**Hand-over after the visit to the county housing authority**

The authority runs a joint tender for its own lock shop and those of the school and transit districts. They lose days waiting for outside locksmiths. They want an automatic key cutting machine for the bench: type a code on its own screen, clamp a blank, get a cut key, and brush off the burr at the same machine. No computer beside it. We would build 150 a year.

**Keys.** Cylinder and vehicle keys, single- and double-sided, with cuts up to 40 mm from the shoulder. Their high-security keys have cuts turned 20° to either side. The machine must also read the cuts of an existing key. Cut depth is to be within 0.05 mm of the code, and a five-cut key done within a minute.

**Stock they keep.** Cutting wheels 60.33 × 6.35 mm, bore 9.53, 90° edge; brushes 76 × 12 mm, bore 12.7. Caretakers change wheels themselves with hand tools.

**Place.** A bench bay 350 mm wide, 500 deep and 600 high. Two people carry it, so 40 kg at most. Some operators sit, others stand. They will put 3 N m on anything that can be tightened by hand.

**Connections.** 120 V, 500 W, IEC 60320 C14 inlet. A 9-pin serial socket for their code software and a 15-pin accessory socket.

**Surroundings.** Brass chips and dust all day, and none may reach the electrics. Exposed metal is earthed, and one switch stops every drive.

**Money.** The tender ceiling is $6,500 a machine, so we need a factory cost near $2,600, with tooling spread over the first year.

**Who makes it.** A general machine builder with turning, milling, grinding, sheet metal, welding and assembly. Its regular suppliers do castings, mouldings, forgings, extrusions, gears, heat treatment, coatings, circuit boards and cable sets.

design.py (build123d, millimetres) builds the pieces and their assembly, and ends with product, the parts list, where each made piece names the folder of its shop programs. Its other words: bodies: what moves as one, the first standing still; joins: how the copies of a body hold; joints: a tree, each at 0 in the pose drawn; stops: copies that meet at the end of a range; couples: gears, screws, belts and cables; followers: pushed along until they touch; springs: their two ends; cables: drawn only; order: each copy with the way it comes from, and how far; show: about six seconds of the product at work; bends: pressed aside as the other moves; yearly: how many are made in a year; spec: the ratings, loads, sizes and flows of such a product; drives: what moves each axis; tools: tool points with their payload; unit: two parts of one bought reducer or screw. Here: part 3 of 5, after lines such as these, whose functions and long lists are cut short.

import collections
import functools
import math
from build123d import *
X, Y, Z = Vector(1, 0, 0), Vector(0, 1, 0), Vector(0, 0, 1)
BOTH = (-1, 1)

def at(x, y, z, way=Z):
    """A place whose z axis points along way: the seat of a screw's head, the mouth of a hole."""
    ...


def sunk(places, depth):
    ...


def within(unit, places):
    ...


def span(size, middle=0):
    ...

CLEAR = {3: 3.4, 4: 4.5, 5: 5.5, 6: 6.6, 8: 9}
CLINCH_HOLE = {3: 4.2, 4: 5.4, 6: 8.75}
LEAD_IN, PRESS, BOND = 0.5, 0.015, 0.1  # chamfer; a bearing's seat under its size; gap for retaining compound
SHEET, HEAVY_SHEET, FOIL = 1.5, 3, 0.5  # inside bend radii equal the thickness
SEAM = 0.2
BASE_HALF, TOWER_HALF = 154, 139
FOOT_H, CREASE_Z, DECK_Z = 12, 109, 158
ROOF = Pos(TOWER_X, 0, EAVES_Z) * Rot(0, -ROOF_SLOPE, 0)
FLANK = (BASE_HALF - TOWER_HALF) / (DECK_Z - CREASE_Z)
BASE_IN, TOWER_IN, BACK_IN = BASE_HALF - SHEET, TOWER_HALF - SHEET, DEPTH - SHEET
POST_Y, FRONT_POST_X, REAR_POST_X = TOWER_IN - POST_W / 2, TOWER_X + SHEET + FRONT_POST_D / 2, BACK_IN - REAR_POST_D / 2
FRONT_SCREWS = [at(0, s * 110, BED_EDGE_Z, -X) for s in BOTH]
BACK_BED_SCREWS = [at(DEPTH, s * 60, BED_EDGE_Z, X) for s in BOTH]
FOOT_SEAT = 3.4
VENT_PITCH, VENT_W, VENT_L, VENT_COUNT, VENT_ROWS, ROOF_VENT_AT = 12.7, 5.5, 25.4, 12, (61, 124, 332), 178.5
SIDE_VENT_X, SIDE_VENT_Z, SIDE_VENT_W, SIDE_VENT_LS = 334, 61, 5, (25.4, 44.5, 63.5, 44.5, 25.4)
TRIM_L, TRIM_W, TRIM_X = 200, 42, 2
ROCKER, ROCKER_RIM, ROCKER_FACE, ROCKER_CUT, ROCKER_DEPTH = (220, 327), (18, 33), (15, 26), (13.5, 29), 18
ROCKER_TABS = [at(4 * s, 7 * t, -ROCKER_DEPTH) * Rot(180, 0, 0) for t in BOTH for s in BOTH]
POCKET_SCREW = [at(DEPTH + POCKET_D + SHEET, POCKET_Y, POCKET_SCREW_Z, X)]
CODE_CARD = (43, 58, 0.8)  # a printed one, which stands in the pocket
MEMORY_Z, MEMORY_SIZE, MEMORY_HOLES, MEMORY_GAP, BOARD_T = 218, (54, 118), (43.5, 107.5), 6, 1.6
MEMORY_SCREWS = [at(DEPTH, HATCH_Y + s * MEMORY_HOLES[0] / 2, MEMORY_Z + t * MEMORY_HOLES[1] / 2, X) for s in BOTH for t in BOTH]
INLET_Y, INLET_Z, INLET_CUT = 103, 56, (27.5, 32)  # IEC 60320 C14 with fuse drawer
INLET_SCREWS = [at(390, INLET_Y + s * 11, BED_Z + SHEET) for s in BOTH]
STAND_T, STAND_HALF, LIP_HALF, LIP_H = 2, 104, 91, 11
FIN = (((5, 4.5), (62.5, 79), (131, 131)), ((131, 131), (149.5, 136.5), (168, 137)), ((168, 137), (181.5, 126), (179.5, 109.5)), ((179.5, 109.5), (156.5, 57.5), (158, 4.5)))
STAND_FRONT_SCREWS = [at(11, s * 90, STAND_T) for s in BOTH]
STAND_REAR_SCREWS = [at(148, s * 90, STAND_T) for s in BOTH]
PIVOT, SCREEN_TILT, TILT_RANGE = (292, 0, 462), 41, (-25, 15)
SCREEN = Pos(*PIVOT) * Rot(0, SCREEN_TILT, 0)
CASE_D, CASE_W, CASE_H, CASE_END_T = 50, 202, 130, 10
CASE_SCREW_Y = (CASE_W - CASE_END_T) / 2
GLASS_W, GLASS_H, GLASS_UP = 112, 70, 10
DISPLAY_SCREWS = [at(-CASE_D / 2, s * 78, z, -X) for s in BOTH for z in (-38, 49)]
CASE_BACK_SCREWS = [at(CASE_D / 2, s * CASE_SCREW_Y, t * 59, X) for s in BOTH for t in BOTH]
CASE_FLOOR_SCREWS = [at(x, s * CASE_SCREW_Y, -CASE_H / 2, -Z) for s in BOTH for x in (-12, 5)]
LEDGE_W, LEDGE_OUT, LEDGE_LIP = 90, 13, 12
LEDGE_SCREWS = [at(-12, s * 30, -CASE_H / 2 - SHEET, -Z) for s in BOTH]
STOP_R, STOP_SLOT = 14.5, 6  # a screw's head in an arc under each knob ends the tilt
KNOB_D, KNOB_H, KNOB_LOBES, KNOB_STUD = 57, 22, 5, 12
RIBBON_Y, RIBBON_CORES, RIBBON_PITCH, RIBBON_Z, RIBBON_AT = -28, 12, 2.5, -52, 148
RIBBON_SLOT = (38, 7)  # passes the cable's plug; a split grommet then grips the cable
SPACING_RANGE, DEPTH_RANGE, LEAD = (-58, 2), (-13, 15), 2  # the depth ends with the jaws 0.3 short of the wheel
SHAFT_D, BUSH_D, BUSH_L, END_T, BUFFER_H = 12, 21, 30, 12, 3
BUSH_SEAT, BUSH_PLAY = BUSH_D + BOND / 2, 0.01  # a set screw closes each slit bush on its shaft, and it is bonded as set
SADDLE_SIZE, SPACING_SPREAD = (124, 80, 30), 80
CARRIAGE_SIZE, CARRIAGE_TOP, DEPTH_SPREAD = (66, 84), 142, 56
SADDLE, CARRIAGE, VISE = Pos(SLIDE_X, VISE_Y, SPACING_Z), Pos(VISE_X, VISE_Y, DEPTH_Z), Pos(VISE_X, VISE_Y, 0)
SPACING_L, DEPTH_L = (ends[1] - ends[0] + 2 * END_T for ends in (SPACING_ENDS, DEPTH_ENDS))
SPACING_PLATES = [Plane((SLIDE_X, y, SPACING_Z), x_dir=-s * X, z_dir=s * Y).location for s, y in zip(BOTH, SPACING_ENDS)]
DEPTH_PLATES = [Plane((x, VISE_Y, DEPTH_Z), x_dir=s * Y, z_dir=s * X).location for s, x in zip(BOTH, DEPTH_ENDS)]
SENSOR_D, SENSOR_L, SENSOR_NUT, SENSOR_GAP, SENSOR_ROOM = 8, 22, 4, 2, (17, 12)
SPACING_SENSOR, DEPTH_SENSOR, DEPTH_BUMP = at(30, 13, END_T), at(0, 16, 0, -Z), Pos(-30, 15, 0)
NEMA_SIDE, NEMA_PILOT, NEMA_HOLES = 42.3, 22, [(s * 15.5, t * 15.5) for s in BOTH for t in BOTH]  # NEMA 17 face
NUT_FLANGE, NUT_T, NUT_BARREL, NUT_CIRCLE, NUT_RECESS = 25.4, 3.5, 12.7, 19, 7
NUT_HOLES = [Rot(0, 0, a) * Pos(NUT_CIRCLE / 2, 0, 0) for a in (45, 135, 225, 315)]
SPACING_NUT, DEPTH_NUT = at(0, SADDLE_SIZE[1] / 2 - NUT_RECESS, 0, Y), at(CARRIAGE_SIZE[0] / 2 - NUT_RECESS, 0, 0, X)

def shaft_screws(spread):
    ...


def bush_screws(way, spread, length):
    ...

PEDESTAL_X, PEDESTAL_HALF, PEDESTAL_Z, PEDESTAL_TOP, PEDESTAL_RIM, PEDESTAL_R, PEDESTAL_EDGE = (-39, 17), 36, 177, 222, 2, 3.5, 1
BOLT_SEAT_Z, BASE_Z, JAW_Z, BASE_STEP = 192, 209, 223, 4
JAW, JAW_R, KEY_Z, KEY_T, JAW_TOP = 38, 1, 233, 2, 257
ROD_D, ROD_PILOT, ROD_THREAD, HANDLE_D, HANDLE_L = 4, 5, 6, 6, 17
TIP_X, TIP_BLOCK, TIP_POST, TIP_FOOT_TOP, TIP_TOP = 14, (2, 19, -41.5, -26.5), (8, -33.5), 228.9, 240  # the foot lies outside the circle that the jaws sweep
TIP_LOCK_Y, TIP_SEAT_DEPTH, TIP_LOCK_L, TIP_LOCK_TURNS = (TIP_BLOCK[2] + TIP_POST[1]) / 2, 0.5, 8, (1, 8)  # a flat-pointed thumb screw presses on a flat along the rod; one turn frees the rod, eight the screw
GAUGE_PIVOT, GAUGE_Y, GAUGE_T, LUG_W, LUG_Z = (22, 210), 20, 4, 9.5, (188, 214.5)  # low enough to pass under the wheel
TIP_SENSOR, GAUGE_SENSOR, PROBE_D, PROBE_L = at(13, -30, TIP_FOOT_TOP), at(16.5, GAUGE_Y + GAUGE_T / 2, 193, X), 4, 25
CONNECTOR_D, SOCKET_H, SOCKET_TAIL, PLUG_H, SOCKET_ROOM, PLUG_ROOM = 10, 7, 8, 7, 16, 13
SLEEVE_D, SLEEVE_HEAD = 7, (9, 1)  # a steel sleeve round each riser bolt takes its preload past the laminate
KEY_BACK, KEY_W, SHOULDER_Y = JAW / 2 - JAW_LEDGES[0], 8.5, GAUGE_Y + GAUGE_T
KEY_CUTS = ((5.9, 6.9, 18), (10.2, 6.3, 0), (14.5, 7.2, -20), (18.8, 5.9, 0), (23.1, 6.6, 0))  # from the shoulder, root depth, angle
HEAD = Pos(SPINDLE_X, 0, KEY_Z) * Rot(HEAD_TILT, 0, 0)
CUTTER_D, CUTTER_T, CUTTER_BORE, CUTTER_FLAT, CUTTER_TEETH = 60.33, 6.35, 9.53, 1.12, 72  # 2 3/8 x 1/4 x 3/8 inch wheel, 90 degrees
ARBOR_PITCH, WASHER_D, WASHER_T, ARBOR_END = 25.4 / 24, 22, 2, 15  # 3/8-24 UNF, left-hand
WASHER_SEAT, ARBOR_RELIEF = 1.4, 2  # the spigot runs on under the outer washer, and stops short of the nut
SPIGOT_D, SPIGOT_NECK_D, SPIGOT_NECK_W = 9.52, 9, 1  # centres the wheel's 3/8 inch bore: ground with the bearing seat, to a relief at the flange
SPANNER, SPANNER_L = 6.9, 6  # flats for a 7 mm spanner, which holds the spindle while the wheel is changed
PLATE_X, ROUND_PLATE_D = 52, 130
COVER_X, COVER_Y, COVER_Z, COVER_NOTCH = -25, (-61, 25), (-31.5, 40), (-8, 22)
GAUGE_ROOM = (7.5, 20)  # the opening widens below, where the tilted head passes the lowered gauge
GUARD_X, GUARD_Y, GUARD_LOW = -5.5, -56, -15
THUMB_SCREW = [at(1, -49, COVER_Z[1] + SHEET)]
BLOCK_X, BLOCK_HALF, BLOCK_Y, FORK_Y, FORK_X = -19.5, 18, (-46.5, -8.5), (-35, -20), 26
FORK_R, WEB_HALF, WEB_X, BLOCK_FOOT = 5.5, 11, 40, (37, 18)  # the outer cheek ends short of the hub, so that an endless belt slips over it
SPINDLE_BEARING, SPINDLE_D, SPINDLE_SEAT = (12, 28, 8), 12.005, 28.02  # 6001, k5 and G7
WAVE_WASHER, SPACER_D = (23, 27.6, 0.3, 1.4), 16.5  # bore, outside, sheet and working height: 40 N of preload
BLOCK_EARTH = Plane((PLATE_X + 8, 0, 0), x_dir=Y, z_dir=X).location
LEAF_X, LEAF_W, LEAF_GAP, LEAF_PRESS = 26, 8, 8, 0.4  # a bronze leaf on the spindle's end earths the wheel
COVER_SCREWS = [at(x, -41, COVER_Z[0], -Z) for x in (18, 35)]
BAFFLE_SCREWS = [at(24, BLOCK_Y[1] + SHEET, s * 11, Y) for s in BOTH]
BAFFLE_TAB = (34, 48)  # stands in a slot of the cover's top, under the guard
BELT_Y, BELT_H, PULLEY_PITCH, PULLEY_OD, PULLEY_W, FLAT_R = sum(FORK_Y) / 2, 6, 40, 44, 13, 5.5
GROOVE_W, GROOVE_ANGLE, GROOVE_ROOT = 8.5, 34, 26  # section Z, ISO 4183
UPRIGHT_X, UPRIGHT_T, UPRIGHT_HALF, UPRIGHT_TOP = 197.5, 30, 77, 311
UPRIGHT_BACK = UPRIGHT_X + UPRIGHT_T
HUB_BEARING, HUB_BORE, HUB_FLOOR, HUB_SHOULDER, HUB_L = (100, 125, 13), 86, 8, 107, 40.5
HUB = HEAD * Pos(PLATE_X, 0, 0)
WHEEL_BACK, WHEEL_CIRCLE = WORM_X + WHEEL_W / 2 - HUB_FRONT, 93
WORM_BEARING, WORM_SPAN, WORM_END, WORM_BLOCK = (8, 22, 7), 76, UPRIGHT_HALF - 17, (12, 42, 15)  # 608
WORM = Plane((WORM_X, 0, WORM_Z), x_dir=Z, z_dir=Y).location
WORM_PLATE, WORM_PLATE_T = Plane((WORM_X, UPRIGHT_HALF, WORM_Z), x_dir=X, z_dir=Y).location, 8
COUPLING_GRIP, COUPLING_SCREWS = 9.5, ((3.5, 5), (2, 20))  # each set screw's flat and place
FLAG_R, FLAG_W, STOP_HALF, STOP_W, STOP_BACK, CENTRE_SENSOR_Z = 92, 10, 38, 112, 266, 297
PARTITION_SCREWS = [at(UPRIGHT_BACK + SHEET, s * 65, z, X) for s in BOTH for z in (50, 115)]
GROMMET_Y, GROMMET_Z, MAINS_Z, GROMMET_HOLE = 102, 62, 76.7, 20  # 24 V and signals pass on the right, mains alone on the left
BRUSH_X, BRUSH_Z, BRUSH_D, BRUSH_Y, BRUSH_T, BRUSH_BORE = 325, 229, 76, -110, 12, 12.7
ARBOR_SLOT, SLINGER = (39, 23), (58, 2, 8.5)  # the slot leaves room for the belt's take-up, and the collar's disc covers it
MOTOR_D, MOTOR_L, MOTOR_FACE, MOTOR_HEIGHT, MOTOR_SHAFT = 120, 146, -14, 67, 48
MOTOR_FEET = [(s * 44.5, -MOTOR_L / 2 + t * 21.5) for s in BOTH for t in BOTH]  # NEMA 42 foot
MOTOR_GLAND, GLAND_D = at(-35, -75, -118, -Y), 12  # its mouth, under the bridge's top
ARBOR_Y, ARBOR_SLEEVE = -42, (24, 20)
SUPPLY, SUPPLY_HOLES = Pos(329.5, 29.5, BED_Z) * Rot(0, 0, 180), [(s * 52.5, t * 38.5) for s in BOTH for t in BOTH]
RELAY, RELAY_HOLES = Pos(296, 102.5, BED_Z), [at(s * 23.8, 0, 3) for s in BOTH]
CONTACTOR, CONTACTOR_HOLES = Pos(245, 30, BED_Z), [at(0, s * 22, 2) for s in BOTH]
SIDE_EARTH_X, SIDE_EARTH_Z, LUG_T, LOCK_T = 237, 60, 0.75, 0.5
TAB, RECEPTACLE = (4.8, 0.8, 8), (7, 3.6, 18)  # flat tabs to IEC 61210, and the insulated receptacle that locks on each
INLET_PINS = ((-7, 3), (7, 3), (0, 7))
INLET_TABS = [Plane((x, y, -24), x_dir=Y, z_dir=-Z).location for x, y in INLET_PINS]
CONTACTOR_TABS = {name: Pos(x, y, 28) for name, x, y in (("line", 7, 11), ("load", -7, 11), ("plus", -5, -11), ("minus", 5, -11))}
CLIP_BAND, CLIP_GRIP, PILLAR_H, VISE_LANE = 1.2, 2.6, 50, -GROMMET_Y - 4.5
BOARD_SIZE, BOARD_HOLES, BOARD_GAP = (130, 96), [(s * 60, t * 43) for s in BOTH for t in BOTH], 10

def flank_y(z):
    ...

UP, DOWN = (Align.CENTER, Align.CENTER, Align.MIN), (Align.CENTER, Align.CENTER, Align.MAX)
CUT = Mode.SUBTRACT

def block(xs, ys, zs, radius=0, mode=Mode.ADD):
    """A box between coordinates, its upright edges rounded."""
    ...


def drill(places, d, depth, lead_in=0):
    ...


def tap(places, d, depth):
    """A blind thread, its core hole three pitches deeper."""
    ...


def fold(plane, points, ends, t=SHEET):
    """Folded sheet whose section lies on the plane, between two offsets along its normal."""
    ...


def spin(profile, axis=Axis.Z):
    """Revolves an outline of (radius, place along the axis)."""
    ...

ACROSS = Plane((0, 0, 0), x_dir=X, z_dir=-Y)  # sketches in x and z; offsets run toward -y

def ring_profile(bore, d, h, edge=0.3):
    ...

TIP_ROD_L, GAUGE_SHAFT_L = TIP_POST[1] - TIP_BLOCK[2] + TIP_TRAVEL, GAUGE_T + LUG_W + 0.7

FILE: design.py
def make_belt_baffle():
    """Shuts the belt's side of the cover against chips and fingers, and steadies the cover's top."""
    front, back, low, top = COVER_X + SHEET + 0.5, PLATE_X - 0.5, COVER_Z[0] + 5.5, COVER_Z[1] - SHEET - 0.5
    with BuildPart() as baffle:
        with BuildSketch(ACROSS.offset(-BLOCK_Y[1])) as outline:
            Polygon((BLOCK_X, low), (back, low), (back, top), (front, top), (front, low + GAUGE_ROOM[1]), align=None)
            fillet(outline.vertices(), 3)
        extrude(amount=-SHEET)
        block(BAFFLE_TAB, (BLOCK_Y[1], BLOCK_Y[1] + SHEET), (top, COVER_Z[1] - 0.4))
        block((BLOCK_FOOT[0] - FORK_R, back), (BLOCK_Y[1], BLOCK_Y[1] + SHEET), span(2 * BLOCK_HALF + 1), mode=CUT)
        drill([at(0, BLOCK_Y[1] + SHEET, 0, Y)], WASHER_D + 3, SHEET)
        drill(BAFFLE_SCREWS, CLEAR[4], SHEET)
    return baffle.part


WASHER_Y = CUTTER_T / 2 + WASHER_T
SPINDLE_END, SPINDLE_TIP, PIP_END = BLOCK_Y[0] - 6, ARBOR_END + SPANNER_L, BLOCK_Y[0] - LEAF_GAP - LEAF_PRESS
SPIGOT_START, SPIGOT_END = SPIGOT_NECK_W - WASHER_Y, CUTTER_T / 2 + WASHER_SEAT
SPINDLE_PROFILE = [(0, PIP_END), (1, PIP_END), (1.5, PIP_END + 0.5), (1.5, SPINDLE_END), (4.4, SPINDLE_END), (5, SPINDLE_END + 0.6), (5, BLOCK_Y[0] - 1), (4.3, BLOCK_Y[0] - 1), (4.3, BLOCK_Y[0] + 1), (5.5, BLOCK_Y[0] + 1),
                   (SPINDLE_D / 2, BLOCK_Y[0] + 1.5), (SPINDLE_D / 2, BLOCK_Y[1]), (8.2, BLOCK_Y[1]), (8.2, BLOCK_Y[1] + 0.7), (WASHER_D / 2, BLOCK_Y[1] + 0.7), (WASHER_D / 2, -WASHER_Y),
                   (SPIGOT_NECK_D / 2, -WASHER_Y), (SPIGOT_NECK_D / 2, SPIGOT_START), (SPIGOT_D / 2, SPIGOT_START), (SPIGOT_D / 2, SPIGOT_END),
                   (4, SPIGOT_END), (4, SPIGOT_END + ARBOR_RELIEF), (CUTTER_BORE / 2 - 0.01, SPIGOT_END + ARBOR_RELIEF),
                   (CUTTER_BORE / 2 - 0.01, ARBOR_END - 0.7), (4, ARBOR_END), (4, SPINDLE_TIP - 0.4), (3.6, SPINDLE_TIP), (0, SPINDLE_TIP)]
SPINDLE_FLAT = span(8, BELT_Y)


def make_spindle():
    with BuildPart() as spindle:
        spin(SPINDLE_PROFILE)
        block((FLAT_R, 10), span(20), SPINDLE_FLAT, mode=CUT)  # for the pulley's set screw
        for s in BOTH:
            block((s * SPANNER / 2, s * 10), span(20), (ARBOR_END, SPINDLE_TIP), mode=CUT)
    return spindle.part


PULLEY_BORE, SPACER_L = 12.04, (BLOCK_Y[1] - BLOCK_Y[0] - PULLEY_W) / 2 - SPINDLE_BEARING[2]
PULLEY_PROFILE = [(r, z - PULLEY_W / 2) for r, z in ring_profile(PULLEY_BORE, PULLEY_OD, PULLEY_W, 0.4)]
PULLEY_SCREW = at(GROOVE_ROOT / 2, 0, 0, X)
SPACER_PROFILE = ring_profile(PULLEY_BORE, SPACER_D, SPACER_L, 0.2)


def groove_width(d):
    return GROOVE_W + (d - PULLEY_PITCH) * math.tan(math.radians(GROOVE_ANGLE / 2))


def groove_section(inside):
    """What fills the pulley's groove from its rim down to a diameter."""
    return [(d / 2, s * groove_width(d) / 2) for d, s in ((inside, -1), (PULLEY_OD, -1), (PULLEY_OD, 1), (inside, 1))]


def make_pulley():
    with BuildPart() as pulley:
        spin(PULLEY_PROFILE)
        with BuildSketch(Plane.XZ):
            Polygon(*groove_section(GROOVE_ROOT), align=None)
        revolve(axis=Axis.Z, mode=CUT)
        drill([PULLEY_SCREW], 4, GROOVE_ROOT / 2)
    return pulley.part


def make_spindle_spacer():
    """One on each side of the pulley: the nut clamps them and both inner rings solid, and not the balls."""
    with BuildPart() as spacer:
        spin(SPACER_PROFILE)
    return spacer.part


BRUSH_SEAT = ARBOR_Y - BRUSH_Y
ARBOR_SHOULDER, ARBOR_TIP = BRUSH_SEAT - SLINGER[2], BRUSH_SEAT + BRUSH_T - 1
ARBOR_PROFILE = [(0, ARBOR_SLEEVE[1] + 3), (PULLEY_BORE / 2, ARBOR_SLEEVE[1] + 3), (PULLEY_BORE / 2, 0.4), (6.4, 0), (ARBOR_SLEEVE[0] / 2 - 0.5, 0), (ARBOR_SLEEVE[0] / 2, 0.5), (ARBOR_SLEEVE[0] / 2, ARBOR_SLEEVE[1] + 6), (10, ARBOR_SLEEVE[1] + 8), (10, ARBOR_SHOULDER),
                 (BRUSH_BORE / 2 - 0.03, ARBOR_SHOULDER), (BRUSH_BORE / 2 - 0.03, ARBOR_TIP - 0.5), (BRUSH_BORE / 2 - 0.53, ARBOR_TIP), (3, ARBOR_TIP), (3, ARBOR_TIP - 12), (2.5, ARBOR_TIP - 12), (2.5, ARBOR_TIP - 15), (0, ARBOR_TIP - 15)]
SLINGER_PROFILE = [(BRUSH_BORE / 2, 0), (SLINGER[0] / 2 - 0.3, 0), (SLINGER[0] / 2, 0.3), (SLINGER[0] / 2, SLINGER[1]), (12, SLINGER[1]), (12, SLINGER[2] - 0.3), (11.7, SLINGER[2]), (BRUSH_BORE / 2, SLINGER[2])]


def make_brush_collar():
    """Its disc flings dust away from the arbor's slot in the liner."""
    with BuildPart() as collar:
        spin(SLINGER_PROFILE)
    return collar.part


def make_brush_arbor():
    with BuildPart() as arbor:
        spin(ARBOR_PROFILE)
        drill([at(ARBOR_SLEEVE[0] / 2, 0, ARBOR_SLEEVE[1] / 2, X)], 5, ARBOR_SLEEVE[0] / 2)
    return arbor.part


def make_head_cover():
    (y0, y1), (z0, z1), gap, back = COVER_Y, COVER_Z, 2 * SHEET + 1, PLATE_X - 0.5
    with BuildPart() as cover:
        fold(Plane.YZ, [(y1, z1), (y0, z1), (y0, z0), (COVER_NOTCH[0], z0)], (COVER_X + gap, back))
        fold(ACROSS, [(COVER_X + gap, z1), (COVER_X, z1), (COVER_X, z0)], (-y1, -y0 - gap))
        block((COVER_X, COVER_X + SHEET), (y0, y0 + gap), (z0, z1 - gap))
        block((COVER_X + SHEET + 0.5, COVER_X + gap), (y0, y0 + SHEET), (z0 + gap, z1 - gap))
        with BuildSketch(Plane.YZ.offset(COVER_X)):  # the wheel's opening
            Polygon((y1, z0), (y1, COVER_NOTCH[1]), COVER_NOTCH, (COVER_NOTCH[0], z0 + GAUGE_ROOM[1]), (COVER_NOTCH[0] - GAUGE_ROOM[0], z0), align=None)
        extrude(amount=SHEET, mode=CUT)
        block((BAFFLE_TAB[0] - 1, back), span(SHEET + 0.7, BLOCK_Y[1] + SHEET / 2), (z1 - SHEET, z1), mode=CUT)
        drill(COVER_SCREWS, CLEAR[4], SHEET)
        drill(sunk(THUMB_SCREW, SHEET), CLINCH_HOLE[6], SHEET)
    return cover.part


def make_cutter_guard():
    """Lifts off to free the wheel's nut. It is masked from the coat under the thumb screw, which earths it."""
    y, z = COVER_Y[1] + 2 * SHEET + SEAM, COVER_Z[1] + SHEET
    with BuildPart() as guard:
        fold(Plane.YZ, [(y, GUARD_LOW), (y, z), (GUARD_Y, z)], (GUARD_X, PLATE_X - SEAM))
        drill(THUMB_SCREW, CLEAR[6], SHEET)
    return guard.part


# ---------------------------------------------------------------- screen

def make_screen_stand():
    front, back = FIN[0][0], FIN[-1][-1]
    pivot = (ROOF.inverse() * Pos(*PIVOT)).position
    head = lambda tilt: (ROOF.inverse() * SCREEN * Rot(0, tilt, 0) * Pos(0, 0, -STOP_R)).position
    with BuildPart() as stand:
        fold(Plane.YZ, [(-STAND_HALF, front[1]), (-STAND_HALF, 0), (STAND_HALF, 0), (STAND_HALF, front[1])], (front[0], back[0]), STAND_T)
        fold(ACROSS, [(0.5, LIP_H), (0.5, 0), (front[0], 0)], span(2 * LIP_HALF), STAND_T)
        fillet(stand.edges().filter_by(Axis.X).group_by(Axis.Z)[-1], 5)
        with BuildSketch(ACROSS.offset(STAND_HALF - STAND_T), ACROSS.offset(-STAND_HALF)):
            with BuildLine():
                for arc in FIN:
                    ThreePointArc(*arc)
                Line(back, front)
            make_face()
            with Locations((pivot.X, pivot.Z)):
                Circle(CLEAR[6] / 2, mode=CUT)
            SlotArc(Edge.make_three_point_arc(*((head(a).X, head(a).Z) for a in (TILT_RANGE[0], 0, TILT_RANGE[1]))), STOP_SLOT, mode=CUT)
        extrude(amount=STAND_T, dir=-Y)
        with BuildSketch(), Locations((RIBBON_AT, RIBBON_Y)):
            SlotOverall(*RIBBON_SLOT, rotation=90)
        extrude(amount=STAND_T, mode=CUT)
        drill(STAND_FRONT_SCREWS + STAND_REAR_SCREWS, CLEAR[4], STAND_T)
    return stand.part


def make_screen_front():
    back, (low, high) = CASE_D / 2 - SHEET, span(CASE_H)
    with BuildPart() as front:
        fold(ACROSS, [(back, high), (-CASE_D / 2, high), (-CASE_D / 2, low), (back, low)], span(CASE_W))
        block((-CASE_D / 2, 0), span(GLASS_W), span(GLASS_H, GLASS_UP), mode=CUT)
        drill(DISPLAY_SCREWS, CLEAR[3], SHEET)
        drill(CASE_FLOOR_SCREWS, CLEAR[4], SHEET)
        drill(sunk(LEDGE_SCREWS, SHEET), CLINCH_HOLE[3], SHEET)
    return front.part


def make_screen_back():
    with BuildPart() as back:
        with BuildSketch(Plane.YZ.offset(CASE_D / 2)):
            RectangleRounded(CASE_W, CASE_H, 1)
            with Locations((RIBBON_Y, RIBBON_Z)):
                SlotOverall(*RIBBON_SLOT, mode=CUT)
        extrude(amount=-SHEET)
        drill(CASE_BACK_SCREWS, CLEAR[4], SHEET)
    return back.part


END_PLATE_THREADS = within(Pos(0, CASE_SCREW_Y, 0), sunk(CASE_BACK_SCREWS[:2] + CASE_FLOOR_SCREWS[:2], SHEET))


def make_screen_end_plate():
    with BuildPart() as plate:
        Box(CASE_D - 2 * SHEET, CASE_END_T, CASE_H - 2 * SHEET)
        fillet(plate.edges().filter_by(Axis.Y).group_by(Axis.X)[0], 2)
        drill([at(0, CASE_END_T / 2, 0, Y)], 6, CASE_END_T)
        drill([at(0, CASE_END_T / 2, -STOP_R, Y)], 3, CASE_END_T)
        tap(END_PLATE_THREADS, 4, 10)
    return plate.part


def make_stylus_ledge():
    low, out = -CASE_H / 2 - SHEET, -CASE_D / 2 - LEDGE_OUT
    with BuildPart() as ledge:
        fold(ACROSS, [(out, low + LEDGE_LIP), (out, low), (-5, low)], span(LEDGE_W))
        drill(LEDGE_SCREWS, CLEAR[3], SHEET)
    return ledge.part


# ---------------------------------------------------------------- boards

def make_controller_board():
    with BuildPart() as board:
        block(span(BOARD_SIZE[0]), span(BOARD_SIZE[1]), (0, BOARD_T))
        drill([at(x, y, BOARD_T) for x, y in BOARD_HOLES], 3.2, BOARD_T)
    return board.part


def make_memory_board():
    with BuildPart() as board:
        block(span(MEMORY_SIZE[0]), span(MEMORY_SIZE[1]), (0, BOARD_T))
        drill([at(s * MEMORY_HOLES[0] / 2, t * MEMORY_HOLES[1] / 2, BOARD_T) for s in BOTH for t in BOTH], 3.2, BOARD_T)
    return board.part


# ---------------------------------------------------------------- bought parts

def screw(d, length, head, socket, deep):
    """head: the head's outline from its rim to its top."""
    tip = 0.12 * d
    with BuildPart() as part:
        spin([(0, -length), (d / 2 - tip, -length), (d / 2, tip - length), (d / 2, 0), *head, (0, head[-1][1])])
        with BuildSketch(Plane.XY.offset(head[-1][1])):
            RegularPolygon(socket / 2, 6, major_radius=False)
        extrude(amount=-deep, mode=CUT)
    return part.part


@functools.cache
def cap_screw(d, length):  # ISO 4762
    head, socket = {3: (5.5, 2.5), 4: (7, 3), 5: (8.5, 4), 6: (10, 5), 8: (13, 6)}[d]
    return screw(d, length, [(head / 2, 0), (head / 2, 0.9 * d), (head / 2 - 0.1 * d, d)], socket, 0.55 * d)


@functools.cache
def button_screw(d, length):  # ISO 7380
    head, socket, h = {3: (5.7, 2, 1.65), 4: (7.6, 2.5, 2.2), 5: (9.5, 3, 2.75), 6: (10.5, 4, 3.3)}[d]
    return screw(d, length, [(head / 2, 0), (head / 2, 0.15 * h), (0.45 * head, 0.42 * h), (0.35 * head, 0.76 * h), (0.62 * socket, h)], socket, 0.6 * h)


def hex_bolt(d, length, flats, h):  # ISO 4017
    with BuildPart() as part:
        add(nut(d, flats, h))
        spin([(0, -length), (0.38 * d, -length), (d / 2, 0.12 * d - length), (d / 2, h), (0, h)])
    return part.part


@functools.cache
def set_screw(d, length):  # ISO 4026
    return screw(d, length, [(d / 2 - 0.2, 0)], d / 2, min(0.39 * length, d))


@functools.cache
def sleeve(bore, d, length):
    with BuildPart() as part:
        spin([(bore / 2, 0), (d / 2, 0), (d / 2, length), (bore / 2, length)])
    return part.part


@functools.cache
def pin(d, length):  # ISO 2338 dowels and ground shafts
    with BuildPart() as part:
        Cylinder(d / 2, length, align=UP)
        chamfer(part.edges().filter_by(GeomType.CIRCLE), min(0.1 * d, 0.6))
    return part.part


@functools.cache
def nut(d, flats, h):
    with BuildPart() as part:
        spin([(d / 2, 0), (flats / 2, 0), (0.58 * flats, 0.06 * flats), (0.58 * flats, h - 0.06 * flats), (flats / 2, h), (d / 2, h)])
        with BuildSketch():
            RegularPolygon(flats / 2, 6, major_radius=False)
        extrude(amount=h, mode=Mode.INTERSECT)
    return part.part


@functools.cache
def clinch_nut(d):
    body, h = {3: (6.3, 1.5), 4: (7.9, 2), 6: (11, 4.1)}[d]
    with BuildPart() as part:
        spin([(d / 2, -0.9), (CLINCH_HOLE[d] / 2, -0.9), (CLINCH_HOLE[d] / 2, 0), (body / 2, 0), (body / 2, h), (d / 2, h)])
    return part.part


@functools.cache
def standoff(length, stud, thread, flats=5.5, d=3):
    """Hexagon with a stud below z = 0 and a thread in its top."""
    with BuildPart() as part:
        with BuildSketch():
            RegularPolygon(flats / 2, 6, major_radius=False)
        extrude(amount=length)
        Cylinder(d / 2, stud, align=DOWN)
        drill([at(0, 0, length)], d, thread)
    return part.part


def raceway(r, width, play):
    """The balls' track, from one land down to its floor and up to the other."""
    return [(r - deep, width / 2 + s * (width / 4 - play)) for deep, s in ((0, -1), (0.8, -1), (0.8, 1), (0, 1))]


@functools.cache
def inner_ring(bore, d, width, track=False):
    land = bore / 2 + 0.16 * (d - bore)
    with BuildPart() as ring:
        spin([(bore / 2, 0), (land, 0), *raceway(land, width, 0) * track, (land, width), (bore / 2, width)])
    return ring.part


@functools.cache
def outer_ring(bore, d, width, track=False):
    """With its balls and both seals. track: the balls stand in the inner ring's groove, and carry a ring that floats."""
    inside, land = bore / 2 + 0.16 * (d - bore) + 0.3, d / 2 - 0.16 * (d - bore)
    with BuildPart() as ring:
        spin([(inside, 0.3), (land, 0.3), (land, 0), (d / 2 - 0.3, 0), (d / 2, 0.3), (d / 2, width - 0.3), (d / 2 - 0.3, width), (land, width), (land, width - 0.3), (inside, width - 0.3),
              *raceway(inside, width, 0.05)[::-1] * track])
    return ring.part


def make_earth_stud():
    with BuildPart() as stud:
        spin([(0, 0), (2, 0), (2, 7.5), (1.55, 8), (0, 8)])
    return stud.part


def make_ball_bush():
    with BuildPart() as bush:
        spin(ring_profile(SHAFT_D + BUSH_PLAY, BUSH_D, BUSH_L, 0.4))
        block((0, BUSH_D), span(1), (0, BUSH_L), mode=CUT)
        for z in (3.5, BUSH_L - 4.8):
            add(sleeve(BUSH_D - 1, BUSH_D + 1, 1.3).moved(Pos(0, 0, z)), mode=CUT)
    return bush.part


def make_buffer():
    with BuildPart() as buffer:
        spin([(0, -BUFFER_H), (4.2, -BUFFER_H), (5, 0), (0, 0)])
    return buffer.part

def make_foot():
    with BuildPart() as foot:
        spin([(2.65, 0), (12.5, 0), (10.7, 1 - FOOT_H), (9.7, -FOOT_H), (5.5, -FOOT_H), (5.5, -FOOT_SEAT), (6.3, -FOOT_SEAT), (6.3, 1 - FOOT_SEAT), (2.65, 1 - FOOT_SEAT)])
    return foot.part


def make_grommet():
    with BuildPart() as grommet:
        spin([(7.5, 2), (12.5, 2), (12.5, 0), (GROMMET_HOLE / 2, 0), (GROMMET_HOLE / 2, -SHEET), (12.5, -SHEET), (12.5, -SHEET - 2), (7.5, -SHEET - 2)])
    return grommet.part


@functools.cache
def filter_mat(size):
    """Lies on the inner face of a panel, at z = 0."""
    with BuildPart() as mat:
        block(span(size[0]), span(size[1]), (0, FILTER_T))
    return mat.part


def slot_grommet(panel, rim):
    with BuildPart() as grommet:
        for z, thick, lip in ((0, rim, 3), (-panel, panel, 0), (-panel - 1, 1, 3)):
            with BuildSketch(Plane.XY.offset(z)):
                SlotOverall(RIBBON_SLOT[0] + lip, RIBBON_SLOT[1] + lip)
                SlotOverall(RIBBON_CORES * RIBBON_PITCH + 0.2, RIBBON_PITCH + 0.2, mode=CUT)
            extrude(amount=thick)
    return grommet.part


def stepper_slice(zs):
    box = Solid.make_box(NEMA_SIDE, NEMA_SIDE, zs[1] - zs[0], Plane((-NEMA_SIDE / 2, -NEMA_SIDE / 2, zs[0])))
    add(box.chamfer(4.5, None, box.edges().filter_by(Axis.Z)))


@functools.cache
def stepper_caps(length, shaft):
    with BuildPart() as caps:
        stepper_slice((-8, 0))
        stepper_slice((-length, 9 - length))
        Cylinder(NEMA_PILOT / 2, 2, align=UP)
        drill([at(0, 0, 2)], shaft + 0.2, 9)
        drill([at(x, y, 0) for x, y in NEMA_HOLES], 3, 4.5)
        block(span(16), (-NEMA_SIDE / 2, 6 - NEMA_SIDE / 2), (3 - length, 8 - length), mode=CUT)  # keyed socket for the lead's plug
    return caps.part


@functools.cache
def stepper_stator(length):
    with BuildPart() as stator:
        stepper_slice((9 - length, -8))
    return stator.part


def lead_screw(length):
    with BuildPart() as part:  # plain, at the crests of its Tr8 thread
        spin([(0, -6.8), (4, -6.8), (4, length - 0.8), (3.2, length), (0, length)])
    return part.part


@functools.cache
def lead_nut():
    with BuildPart() as part:
        spin([(4.05, NUT_T), (NUT_FLANGE / 2, NUT_T), (NUT_FLANGE / 2, 0), (NUT_BARREL / 2, 0), (NUT_BARREL / 2, -6), (5.4, -6), (5.4, -18), (6.2, -18), (6.2, -22), (4.05, -22)])
        drill(sunk(NUT_HOLES, -NUT_T), 3.5, NUT_T)
    return part.part


def make_swivel_motor_shaft():
    with BuildPart() as shaft:
        spin([(0, -6.8), (2.5, -6.8), (2.5, 23.7), (2.2, 24), (0, 24)])
        block(span(5), (2, 5), (9, 24), mode=CUT)
    return shaft.part


def make_coupling():
    with BuildPart() as coupling:
        spin([(4, 0), (9.5, 0), (9.5, 25), (2.5, 25), (2.5, COUPLING_GRIP), (4, COUPLING_GRIP)])
        drill([at(9.5, 0, z, X) for _, z in COUPLING_SCREWS], 4, 9.5)
        for z in (10, 12, 14):
            add(sleeve(10, 20, 0.5).moved(Pos(0, 0, z)), mode=CUT)  # the flexing beam
    return coupling.part


@functools.cache
def home_sensor(reach):
    """M8 x 1 barrel whose face lies reach beyond the seat of its lock nut."""
    with BuildPart() as sensor:
        Cylinder(SENSOR_D / 2, reach, align=DOWN)
        Cylinder(SENSOR_D / 2, SENSOR_L - reach, align=UP)
        add(nut(SENSOR_D - 1, 13, SENSOR_NUT))
    return sensor.part


def make_motor():
    """Face on z = 0, shaft toward +z, foot toward -y."""
    r = MOTOR_D / 2
    with BuildPart() as motor:
        spin([(6.2, 0), (22, 0), (26, -4), (r - 8, -6), (r, -14), (r, -26), (r - 1, -26), (r - 1, 26 - MOTOR_L), (r, 26 - MOTOR_L), (r, 14 - MOTOR_L), (r - 8, 6 - MOTOR_L), (26, 4 - MOTOR_L), (22, -MOTOR_L), (0, -MOTOR_L), (0, -30), (6.2, -30)])
        with Locations((0, 0, -6), (0, 0, 6 - MOTOR_L)), PolarLocations(42, 12):
            Box(18, 6, 8, mode=CUT)  # air slots
        block(span(108), (-MOTOR_HEIGHT, 8 - MOTOR_HEIGHT), span(70, -MOTOR_L / 2))
        block(span(60), (-MOTOR_HEIGHT, 15 - MOTOR_HEIGHT), span(70, -MOTOR_L / 2))
        drill([at(x, -MOTOR_HEIGHT, z, -Y) for x, z in MOTOR_FEET], 6, 8)
        block(span(44), (r - 8, r + 18), (28 - MOTOR_L, 66 - MOTOR_L))  # terminal box
        with Locations((0, r + 12, 66 - MOTOR_L)):
            Cylinder(17, 60, align=UP)  # run capacitor
        with Locations(MOTOR_GLAND):
            Cylinder(GLAND_D / 2, 36, align=DOWN)  # grips the cord
    return motor.part


def make_motor_shaft():
    with BuildPart() as shaft:
        spin([(0, -29), (6, -29), (6, MOTOR_SHAFT - 0.6), (5.4, MOTOR_SHAFT), (0, MOTOR_SHAFT)])
        block((FLAT_R, 10), span(20), (8, MOTOR_SHAFT), mode=CUT)
    return shaft.part


def make_belt(head=HEAD):
    """Runs from the level motor to the tilted spindle with a slight twist. Each run is tensioned to 100 N; wedged in the grooves, 80 N carry the motor's peak torque."""
    section = Face(Wire.make_polygon([(0, y, r) for r, y in groove_section(PULLEY_OD - 2 * BELT_H)]))
    front, rear = head * Pos(0, BELT_Y, 0), Pos(BRUSH_X, BELT_Y, BRUSH_Z)
    with BuildPart() as belt:  # its cogs are left out
        for s, pulley in zip(BOTH, (front, rear)):
            add(pulley * Solid.revolve(section, 180, Axis((0, 0, 0), s * Y)))
        for turn in (Rot(0, 0, 0), Rot(0, 180, 0)):
            add(Solid.make_loft([(place * turn * section).outer_wire() for place in (front, front * Pos(15, 0, 0), rear * Pos(-15, 0, 0), rear)], ruled=True))
    return belt.part


def make_wave_washer():
    bore, d, t, high = WAVE_WASHER
    wave = lambda r: Edge.make_spline([(r * math.cos(a), r * math.sin(a), (high - t) * (1 + math.cos(3 * a)) / 2) for a in (math.radians(10 * k) for k in range(36))], periodic=True)
    with BuildPart() as washer:
        extrude(Face.make_surface_from_curves(wave(bore / 2), wave(d / 2)), amount=t, dir=Z)
    return washer.part


def make_cutter():
    r, flank = CUTTER_D / 2, (CUTTER_T - CUTTER_FLAT) / 2
    with BuildPart() as cutter:
        spin([(CUTTER_BORE / 2, -CUTTER_T / 2), (r - flank, -CUTTER_T / 2), (r, -CUTTER_FLAT / 2), (r, CUTTER_FLAT / 2), (r - flank, CUTTER_T / 2), (CUTTER_BORE / 2, CUTTER_T / 2)])
        with BuildSketch(), PolarLocations(r, CUTTER_TEETH):
            Polygon((0.3, 0), (-3, 0), (0.3, -2.3), align=None)
        extrude(amount=CUTTER_T, both=True, mode=CUT)
    return cutter.part


def make_brush():
    with BuildPart() as brush:
        spin([(23, 1), (27, 1), (BRUSH_D / 2, 0), (BRUSH_D / 2, BRUSH_T), (27, BRUSH_T - 1), (23, BRUSH_T - 1)])
        with Locations((0, 0, BRUSH_T / 2)), PolarLocations(BRUSH_D / 2, 48):
            Box(17, 0.7, BRUSH_T, mode=CUT)  # partings between the tufts
    return brush.part


def make_brush_hub():
    with BuildPart() as hub:
        face = [(BRUSH_BORE / 2, 0), (12, 0), (12, 1), (15, 1), (17, 0.4), (20, 0.4), (22, 0), (27, 0), (27, 1), (23, 1)]  # the eyelet's rolled rim, then the pressed side plate
        spin(face + [(r, BRUSH_T - z) for r, z in face[::-1]])
    return hub.part


KNOB_DOME = 160  # radius of the crown


def make_star_knob():
    with BuildPart() as knob:
        with BuildSketch(Plane.XY.offset(8)) as star:
            Circle(KNOB_D / 2)
            with PolarLocations(KNOB_D / 2 + 5, KNOB_LOBES, 180 / KNOB_LOBES):
                Circle(15.5, mode=CUT)
            fillet(star.vertices(), 3.2)
        extrude(amount=KNOB_H - 8)
        with Locations(Pos(0, 0, KNOB_H - KNOB_DOME)):
            Sphere(KNOB_DOME, rotation=(90, 0, 90), mode=Mode.INTERSECT)
        fillet(knob.faces().filter_by(GeomType.SPHERE)[0].edges() + knob.faces().sort_by(Axis.Z)[0].edges(), 3)
        Cylinder(11.5, 8, align=UP)
        drill([at(0, 0, KNOB_H)], 14, 6, 0.8)
        with BuildSketch(Plane.XY.offset(KNOB_H - 6)):  # the stud's socket head
            Circle(5)
            RegularPolygon(2.5, 6, major_radius=False, mode=CUT)
        extrude(amount=4)
        Cylinder(3, KNOB_STUD, align=DOWN)
    return knob.part


def make_thumb_screw():
    with BuildPart() as part:
        spin([(0, -10), (2.4, -10), (3, -9.4), (3, 0), (5, 0), (5, 3), (8, 3), (8, 7.5), (7.5, 8), (0, 8)])
        with Locations((0, 0, 5.5)), PolarLocations(8, 40):
            Box(0.5, 0.5, 5, rotation=(0, 0, 45), mode=CUT)
    return part.part


def make_tip_lock():
    with BuildPart() as part:
        spin([(0, -TIP_LOCK_L), (1.75, -TIP_LOCK_L), (2.5, 0.75 - TIP_LOCK_L), (2.5, 0), (4.7, 0), (5, 0.3), (5, 2.7), (4.7, 3), (0, 3)])
        with Locations((0, 0, 1.5)), PolarLocations(5, 24):
            Box(0.5, 0.5, 3, rotation=(0, 0, 45), mode=CUT)
    return part.part


def make_bolt_sleeve():
    (head, t), length = SLEEVE_HEAD, BOLT_SEAT_Z - PEDESTAL_Z
    with BuildPart() as part:
        spin([(CLEAR[4] / 2, 0), (head / 2, 0), (head / 2, -t), (SLEEVE_D / 2, -t), (SLEEVE_D / 2, -length), (CLEAR[4] / 2, -length)])
    return part.part


def make_vise_socket():
    """Goes in from behind: its flange lies under z = 0."""
    with BuildPart() as socket:
        spin([(0, -SOCKET_TAIL), (4, -SOCKET_TAIL), (4, -2), (6.5, -2), (6.5, 0), (CONNECTOR_D / 2, 0), (CONNECTOR_D / 2, SOCKET_H), (0, SOCKET_H)])
        drill([at(0, 0, SOCKET_H)], 7, 5.5, LEAD_IN)
        drill([at(0, 0, SOCKET_H - 3.2)], 7.8, 2.3)  # the groove for the plug's bead
        block((2.8, 4), span(1), (1.5, SOCKET_H - 1))  # the key
    return socket.part


def make_vise_plug():
    """Its nose is a slit collar with a bead, which snaps into the socket."""
    with BuildPart() as plug:
        spin([(0, 0), (2.8, 0), (2.8, -5), (3.2, -5), (3.8, -3.8), (3.4, -3.2), (3.4, 0), (CONNECTOR_D / 2, 0), (CONNECTOR_D / 2, PLUG_H), (0, PLUG_H)])
        with PolarLocations(3.3, 4):
            Box(1.6, 1.3, 5, align=DOWN, mode=CUT)
    return plug.part


def make_display():
    face = SHEET - CASE_D / 2
    with BuildPart() as display:
        block((face, face + 8), span(GLASS_W + 14), span(GLASS_H + 12, GLASS_UP))
        block((face + 8, face + 9.6), span(166), (-44, 55))
        with Locations(*sunk(DISPLAY_SCREWS, SHEET)):
            Cylinder(3, 8, align=DOWN)
        drill(sunk(DISPLAY_SCREWS, SHEET), 3, 6)
        block((face + 9.6, face + 16), span(34, RIBBON_Y), (-40, -33))  # keyed socket for the flat cable
    return display.part


def make_rocker_housing():
    with BuildPart() as housing:
        for z, size in ((0, ROCKER_RIM), (0.5, ROCKER_RIM), (2.5, ROCKER_FACE)):
            with BuildSketch(Plane.XY.offset(z)):
                RectangleRounded(*size, 0.8)
        loft(ruled=True)
        with BuildSketch(Plane.YZ):  # a cheek on each side of the rocker
            with BuildLine():
                ThreePointArc((-9.5, 2), (0, 6), (9.5, 2))
                Line((9.5, 2), (-9.5, 2))
            make_face()
        extrude(amount=6.7, both=True)
        block(span(ROCKER_CUT[0] - 0.3), span(ROCKER_CUT[1] - 0.3), (-ROCKER_DEPTH, 0))
        with BuildSketch(Plane.YZ):
            Polygon((ROCKER_CUT[1] / 2 - 0.2, -SHEET - 0.05), (ROCKER_CUT[1] / 2 + 0.6, -SHEET - 0.05), (ROCKER_CUT[1] / 2 - 0.2, -9), align=None)
            mirror(about=Plane.YZ)
        extrude(amount=3, both=True)
        block(span(11), span(19), (-7, 7), mode=CUT)
        drill([at(6.2, 0, 0, X)], 1.3, 12.4)
        with Locations(*ROCKER_TABS):
            Box(*TAB, align=UP)
    return housing.part


def make_rocker():
    with BuildPart() as rocker:
        with BuildSketch(Plane.YZ):
            Circle(9)
            with BuildLine():
                ThreePointArc((-9, 1.5), (0, 5.5), (9, 4.5))
                Polyline((9, 4.5), (9, -3), (-9, -3), (-9, 1.5))
            make_face(mode=Mode.INTERSECT)
        extrude(amount=5.3, both=True)
        Cylinder(0.6, 12.2, rotation=(0, 90, 0))
    return rocker.part


def make_inlet():
    with BuildPart() as inlet:
        block(span(31), span(36), (0, 3), 2)
        block(span(INLET_CUT[0] - 0.4), span(INLET_CUT[1] - 0.4), (-24, 0), 2.3)
        with BuildSketch(Plane.XY.offset(3)), Locations((0, 5)):
            Polygon((-12.3, -8.3), (12.3, -8.3), (12.3, 3.3), (7.3, 8.3), (-7.3, 8.3), (-12.3, 3.3), align=None)
        extrude(amount=-16.5, mode=CUT)
        with Locations(*[(x, y, -14) for x, y in INLET_PINS]):
            Box(2, 4, 15.5, align=UP)
        with Locations(*INLET_TABS):
            Box(*TAB, align=UP)
        with BuildSketch(Plane.XZ):
            Polygon((INLET_CUT[0] / 2 - 0.5, -SHEET - 0.1), (INLET_CUT[0] / 2 + 0.7, -SHEET - 0.1), (INLET_CUT[0] / 2 - 0.5, -SHEET - 7), align=None)
            mirror(about=Plane.YZ)
        extrude(amount=4, both=True)
        with BuildSketch(Plane.XY.offset(3)), Locations((0, -10.2)):
            Rectangle(24, 8)
            Rectangle(23, 7, mode=CUT)  # the fuse drawer
        extrude(amount=-1.5, mode=CUT)
    return inlet.part


def dsub(screw_span, ways):
    w = screw_span - 8.5
    with BuildPart() as socket:
        block(span(screw_span + 6), span(12.5), (-MEMORY_GAP, 0), 1)
        with BuildSketch() as shell:
            Polygon((-w / 2 + 0.8, -4), (w / 2 - 0.8, -4), (w / 2 + 0.6, 4), (-w / 2 - 0.6, 4), align=None)
            fillet(shell.vertices(), 2.4)
        extrude(amount=6)
        rows = [at((k - (n - 1) / 2) * 2.77, y, 6) for y, n in ((1.42, ways // 2 + 1), (-1.42, ways // 2)) for k in range(n)]
        drill(rows, 1.3, 4)
        drill([at(s * screw_span / 2, 0, 0) for s in BOTH], 3, 5.5)
    return socket.part


SUPPLY_ENDS = {name: (56, -40.75 + k * 9.5, 19.5) for k, name in enumerate(("L", "N", "earth", "minus", "minus 2", "plus", "plus 2"))}
RELAY_ENDS = {name: (s * 24.3, t * 12.7, 17) for name, s, t in (("line", -1, -1), ("load", -1, 1), ("plus", 1, -1), ("minus", 1, 1))}


def make_power_supply():
    with BuildPart() as supply:
        block((-64.5, 47.5), span(97), (0, 30))
        block(span(129), span(97), (0, 4))
        block((47.5, 62.5), (-46, 21.5), (0, 17))
        with Locations(*SUPPLY_ENDS.values()):
            Cylinder(3.3, 2.5, align=DOWN)
        with Locations((55, -12.25, 0)), GridLocations(1, 9.5, 1, 8):
            Box(15, 1.5, 25, align=UP)
        with Locations((-8.5, 0, 30)), GridLocations(10, 10, 9, 8):
            Cylinder(2.5, 2, mode=CUT)
        drill([at(x, y, 0, -Z) for x, y in SUPPLY_HOLES], 3, 3)
    return supply.part


def make_relay():
    with BuildPart() as relay:
        block(span(60), span(45), (0, 23), 2)
        for s in BOTH:
            block(span(22, s * 30), span(10), (3, 23), 4, CUT)
        with Locations(*[(x * 1.1, y, 14) for x, y, _ in RELAY_ENDS.values()]):
            Box(17, 11, 10, align=UP, mode=CUT)
        with Locations(*RELAY_ENDS.values()):
            Cylinder(3.5, 3, align=DOWN)
        drill(RELAY_HOLES, 4.5, 3)
    return relay.part


def make_contactor():
    with BuildPart() as relay:
        block(span(27.5), span(32.5), (0, 28), 1)
        block(span(14), span(52), (0, 2), 4)
        with Locations(*CONTACTOR_TABS.values()):
            Box(*TAB, align=UP)
        drill(CONTACTOR_HOLES, 4.5, 2)
    return relay.part


def make_receptacle():
    with BuildPart() as part:
        Box(*RECEPTACLE, align=UP)
        fillet(part.edges().filter_by(Axis.Z), 1)
        Box(TAB[0], TAB[1] - 0.04, TAB[2] + 0.5, align=UP, mode=CUT)  # its rolled springs pinch the tab
    return part.part


@functools.cache
def ring_terminal(d):
    ring, hole, neck = {3: (5.7, 3.2, 5), 4: (8, 4.3, 7)}[d]
    with BuildPart() as lug:
        Cylinder(ring / 2, LUG_T, align=UP)
        block((0, neck), span(2.8), (0, LUG_T))
        block((neck, neck + 10), span(4.3), (0, 4.3))  # the crimped sleeve
        drill([at(0, 0, LUG_T)], hole, LUG_T)
    return lug.part


@functools.cache
def p_clip(d):
    middle, end = d / 2 + CLIP_BAND, d / 2 + 13
    with BuildPart() as clip:
        with BuildSketch(ACROSS):
            with Locations((0, middle)):
                Circle(middle)
            Polygon((0, 0), (end, 0), (end, CLIP_GRIP), (0, CLIP_GRIP), align=None)
            with Locations((0, middle)):
                Circle(d / 2, mode=CUT)
        extrude(amount=5, both=True)
        fillet(clip.edges().filter_by(Axis.Z).group_by(Axis.X)[-1], 4)
        drill([at(end - 5, 0, CLIP_GRIP)], 4.4, CLIP_GRIP)
    return clip.part


def make_key():
    """A cut five-pin key, drawn where the vise holds it."""
    edge, low = KEY_BACK + KEY_W, KEY_Z - KEY_T / 2
    with BuildPart() as key:
        with BuildSketch(Plane.XY.offset(low)):
            Polygon((KEY_BACK, SHOULDER_Y - 29), (KEY_BACK + 3, SHOULDER_Y - 30), (edge, SHOULDER_Y - 25.5), (edge, SHOULDER_Y), (edge + 2, SHOULDER_Y), (edge + 2, SHOULDER_Y + 6), (KEY_BACK, SHOULDER_Y + 6), align=None)
            with Locations((KEY_BACK + KEY_W / 2, SHOULDER_Y + 14)):
                Circle(11)
            with Locations((KEY_BACK + KEY_W / 2, SHOULDER_Y + 20)):
                Circle(2.2, mode=CUT)
        extrude(amount=KEY_T)
        for place, root, angle in KEY_CUTS:
            with BuildSketch(Plane(Pos(KEY_BACK + root - 0.05, SHOULDER_Y - place, KEY_Z) * Rot(angle, 0, 0))):
                Polygon((0, -CUTTER_FLAT / 2), (2.7, -CUTTER_FLAT / 2 - 2.7), (2.7, CUTTER_FLAT / 2 + 2.7), (0, CUTTER_FLAT / 2), align=None)
            extrude(amount=3, both=True, mode=CUT)
    return key.part


def make_code_card():
    with BuildPart() as card:
        block(span(CODE_CARD[0]), (0, CODE_CARD[1]), (0, CODE_CARD[2]), 2)
    return card.part


# ---------------------------------------------------------------- places

def both_plates(plates, places):
    return [plate * place for plate in plates for place in places]


def raised(seats, which, by):
    """Some of the screws have a lug or washer under their heads."""
    return [seat * Pos(0, 0, by * (k in which)) for k, seat in enumerate(seats)]


def guide_shafts(plates, spread, length):
    return [plates[1] * Pos(s * spread / 2, 0, END_T - length) for s in BOTH]


def ball_bushes(plates, spread, travel, length):
    near = BUFFER_H + travel[1]
    return [plates[1] * Pos(s * spread / 2, 0, -z) for z in (near + BUSH_L, near + length) for s in BOTH]


def grub(flat, z):
    """A set screw whose tip stands on a shaft's flat."""
    return flat * at(FLAT_R + 6, 0, z, X)


FRONT_POSTS = [Pos(FRONT_POST_X, s * POST_Y, 0) for s in BOTH]
REAR_POSTS = [Pos(REAR_POST_X, s * POST_Y, 0) * Rot(0, 0, turn) for s, turn in zip(BOTH, (180, 0))]
TRIM_Z = (CREASE_Z + DECK_Z) / 2
TRIMS = [Plane((TRIM_X, s * flank_y(TRIM_Z), TRIM_Z), x_dir=X, z_dir=(0, s, FLANK)).location for s in BOTH]
SWITCH = Plane((ROCKER[0], -TOWER_HALF, ROCKER[1]), x_dir=X, z_dir=-Y).location
# Filters behind the cooling slots: three rows in the rear panel and one in the roof; both skirts and the right side's gills
FILTER_T, SLOT_FILTER, SIDE_FILTER = 1.5, (152, 32), (62, 68)
SLOT_FILTERS = [Plane((BACK_IN, 0, z), x_dir=Y, z_dir=-X).location for z in VENT_ROWS] + [ROOF * Pos(ROOF_VENT_AT, 0, -SHEET) * Rot(180, 0, 0) * Rot(0, 0, 90)]
SIDE_FILTERS = [Plane((SIDE_VENT_X, s * BASE_IN, SIDE_VENT_Z), x_dir=X, z_dir=-s * Y).location for s in BOTH] + [Plane((338, -TOWER_IN, 339), x_dir=X, z_dir=Y).location]
SKIRT_GAP, COVER_GAP = BASE_IN - TOWER_IN, -COVER_Z[0] - SHEET - BLOCK_HALF
SPACING_MOTOR, DEPTH_MOTOR = (plates[1] * Pos(0, 0, END_T) * Rot(0, 180, 0) for plates in (SPACING_PLATES, DEPTH_PLATES))
SWIVEL_MOTOR, COUPLING = WORM_PLATE * Pos(0, 0, WORM_PLATE_T) * Rot(180, 0, 0), WORM * Pos(0, 0, WORM_END - COUPLING_GRIP)
SLIDE_MOTOR_L, SWIVEL_MOTOR_L = 48, 40
HOME_SENSORS = [SPACING_PLATES[1] * SPACING_SENSOR, DEPTH_PLATES[0] * DEPTH_SENSOR * Pos(0, 0, SENSOR_NUT) * Rot(180, 0, 0), at(STOP_BACK, 0, CENTRE_SENSOR_Z, X)]
STEADIES = [SPACING_PLATES[0], DEPTH_PLATES[0]]
SPACING_SHAFTS, DEPTH_SHAFTS = guide_shafts(SPACING_PLATES, SPACING_SPREAD, SPACING_L), guide_shafts(DEPTH_PLATES, DEPTH_SPREAD, DEPTH_L)
SPACING_BUSHES = ball_bushes(SPACING_PLATES, SPACING_SPREAD, SPACING_RANGE, SADDLE_SIZE[1])
DEPTH_BUSHES = ball_bushes(DEPTH_PLATES, DEPTH_SPREAD, DEPTH_RANGE, CARRIAGE_SIZE[0])
SPACING_GRUBS, DEPTH_GRUBS = both_plates(SPACING_PLATES, shaft_screws(SPACING_SPREAD)), both_plates(DEPTH_PLATES, shaft_screws(DEPTH_SPREAD))
SPACING_BUFFERS, (DEPTH_BUFFER, DEPTH_STOP) = both_plates(SPACING_PLATES, [Pos(-23, 9, 0)]), both_plates(DEPTH_PLATES, [DEPTH_BUMP])
BUSH_SCREWS = sunk(within(SADDLE, bush_screws(Y, SPACING_SPREAD, SADDLE_SIZE[1])) + within(CARRIAGE, bush_screws(X, DEPTH_SPREAD, CARRIAGE_SIZE[0])), (SADDLE_SIZE[2] - BUSH_D) / 2 - 5)
SPACING_NUT_SCREWS, DEPTH_NUT_SCREWS = (within(unit, sunk(NUT_HOLES, -NUT_T)) for unit in (SADDLE * SPACING_NUT, CARRIAGE * DEPTH_NUT))
TIP_ROD, TIP_HANDLE = (VISE * Plane((TIP_X, TIP_BLOCK[2] + y, KEY_Z), x_dir=X, z_dir=-Y).location for y in (TIP_ROD_L, 0))
TIP_LOCK = VISE * at(TIP_X, TIP_LOCK_Y, KEY_Z + ROD_D / 2 - TIP_SEAT_DEPTH + TIP_LOCK_L)
GAUGE = VISE * Plane((GAUGE_PIVOT[0], GAUGE_Y, GAUGE_PIVOT[1]), x_dir=X - Z, z_dir=Y).location  # lowered, the lever points up toward the operator
PROBES = within(VISE, sunk([TIP_SENSOR], PROBE_L + SEAM) + sunk([GAUGE_SENSOR], PROBE_L))
HUB_RINGS = [at(x, 0, KEY_Z, X) for x in (UPRIGHT_X, UPRIGHT_BACK - HUB_BEARING[2])]
SPINDLE = HEAD * Plane((0, 0, 0), x_dir=-X, z_dir=Y).location
SPINDLE_RINGS = [SPINDLE * Pos(0, 0, y) for y in (BLOCK_Y[1] - SPINDLE_BEARING[2], BLOCK_Y[0])]
PULLEYS = [SPINDLE * Pos(0, 0, BELT_Y), Plane((BRUSH_X, BELT_Y, BRUSH_Z), x_dir=X, z_dir=Y).location]
ARBOR = Plane((BRUSH_X, ARBOR_Y, BRUSH_Z), x_dir=X, z_dir=-Y).location
BRUSH = ARBOR * Pos(0, 0, BRUSH_SEAT)
PULLEY_GRUBS, ARBOR_GRUB = [grub(pulley, 0) for pulley in PULLEYS], grub(ARBOR, ARBOR_SLEEVE[1] / 2)
PIVOTS = [SCREEN * at(0, s * CASE_W / 2, 0, s * Y) for s in BOTH]
KNOB_SEAT, KNOB_TURN = STAND_HALF - CASE_W / 2, 31
MEMORY_POSTS = sunk(MEMORY_SCREWS, SHEET + MEMORY_GAP)
BONDS = [HUB * Rot(90, 0, 0) * Plane((WHEEL_BACK, 0, WHEEL_CIRCLE / 2), x_dir=Z, z_dir=X).location, Plane(PARTITION_SCREWS[1].position, x_dir=Z, z_dir=X).location]
LINK = [HEAD * BLOCK_EARTH, HUB * Rot(-90, 0, 0) * Plane((WHEEL_BACK, 0, WHEEL_CIRCLE / 2), x_dir=-Z, z_dir=X).location]  # from the head block, past the anodised hub, to the worm wheel
PANEL_LOCKS = [INLET_SCREWS[0], FRONT_SCREWS[0], BACK_BED_SCREWS[0], ROOF * STAND_REAR_SCREWS[1], POCKET_SCREW[0], HEAD * COVER_SCREWS[0]]
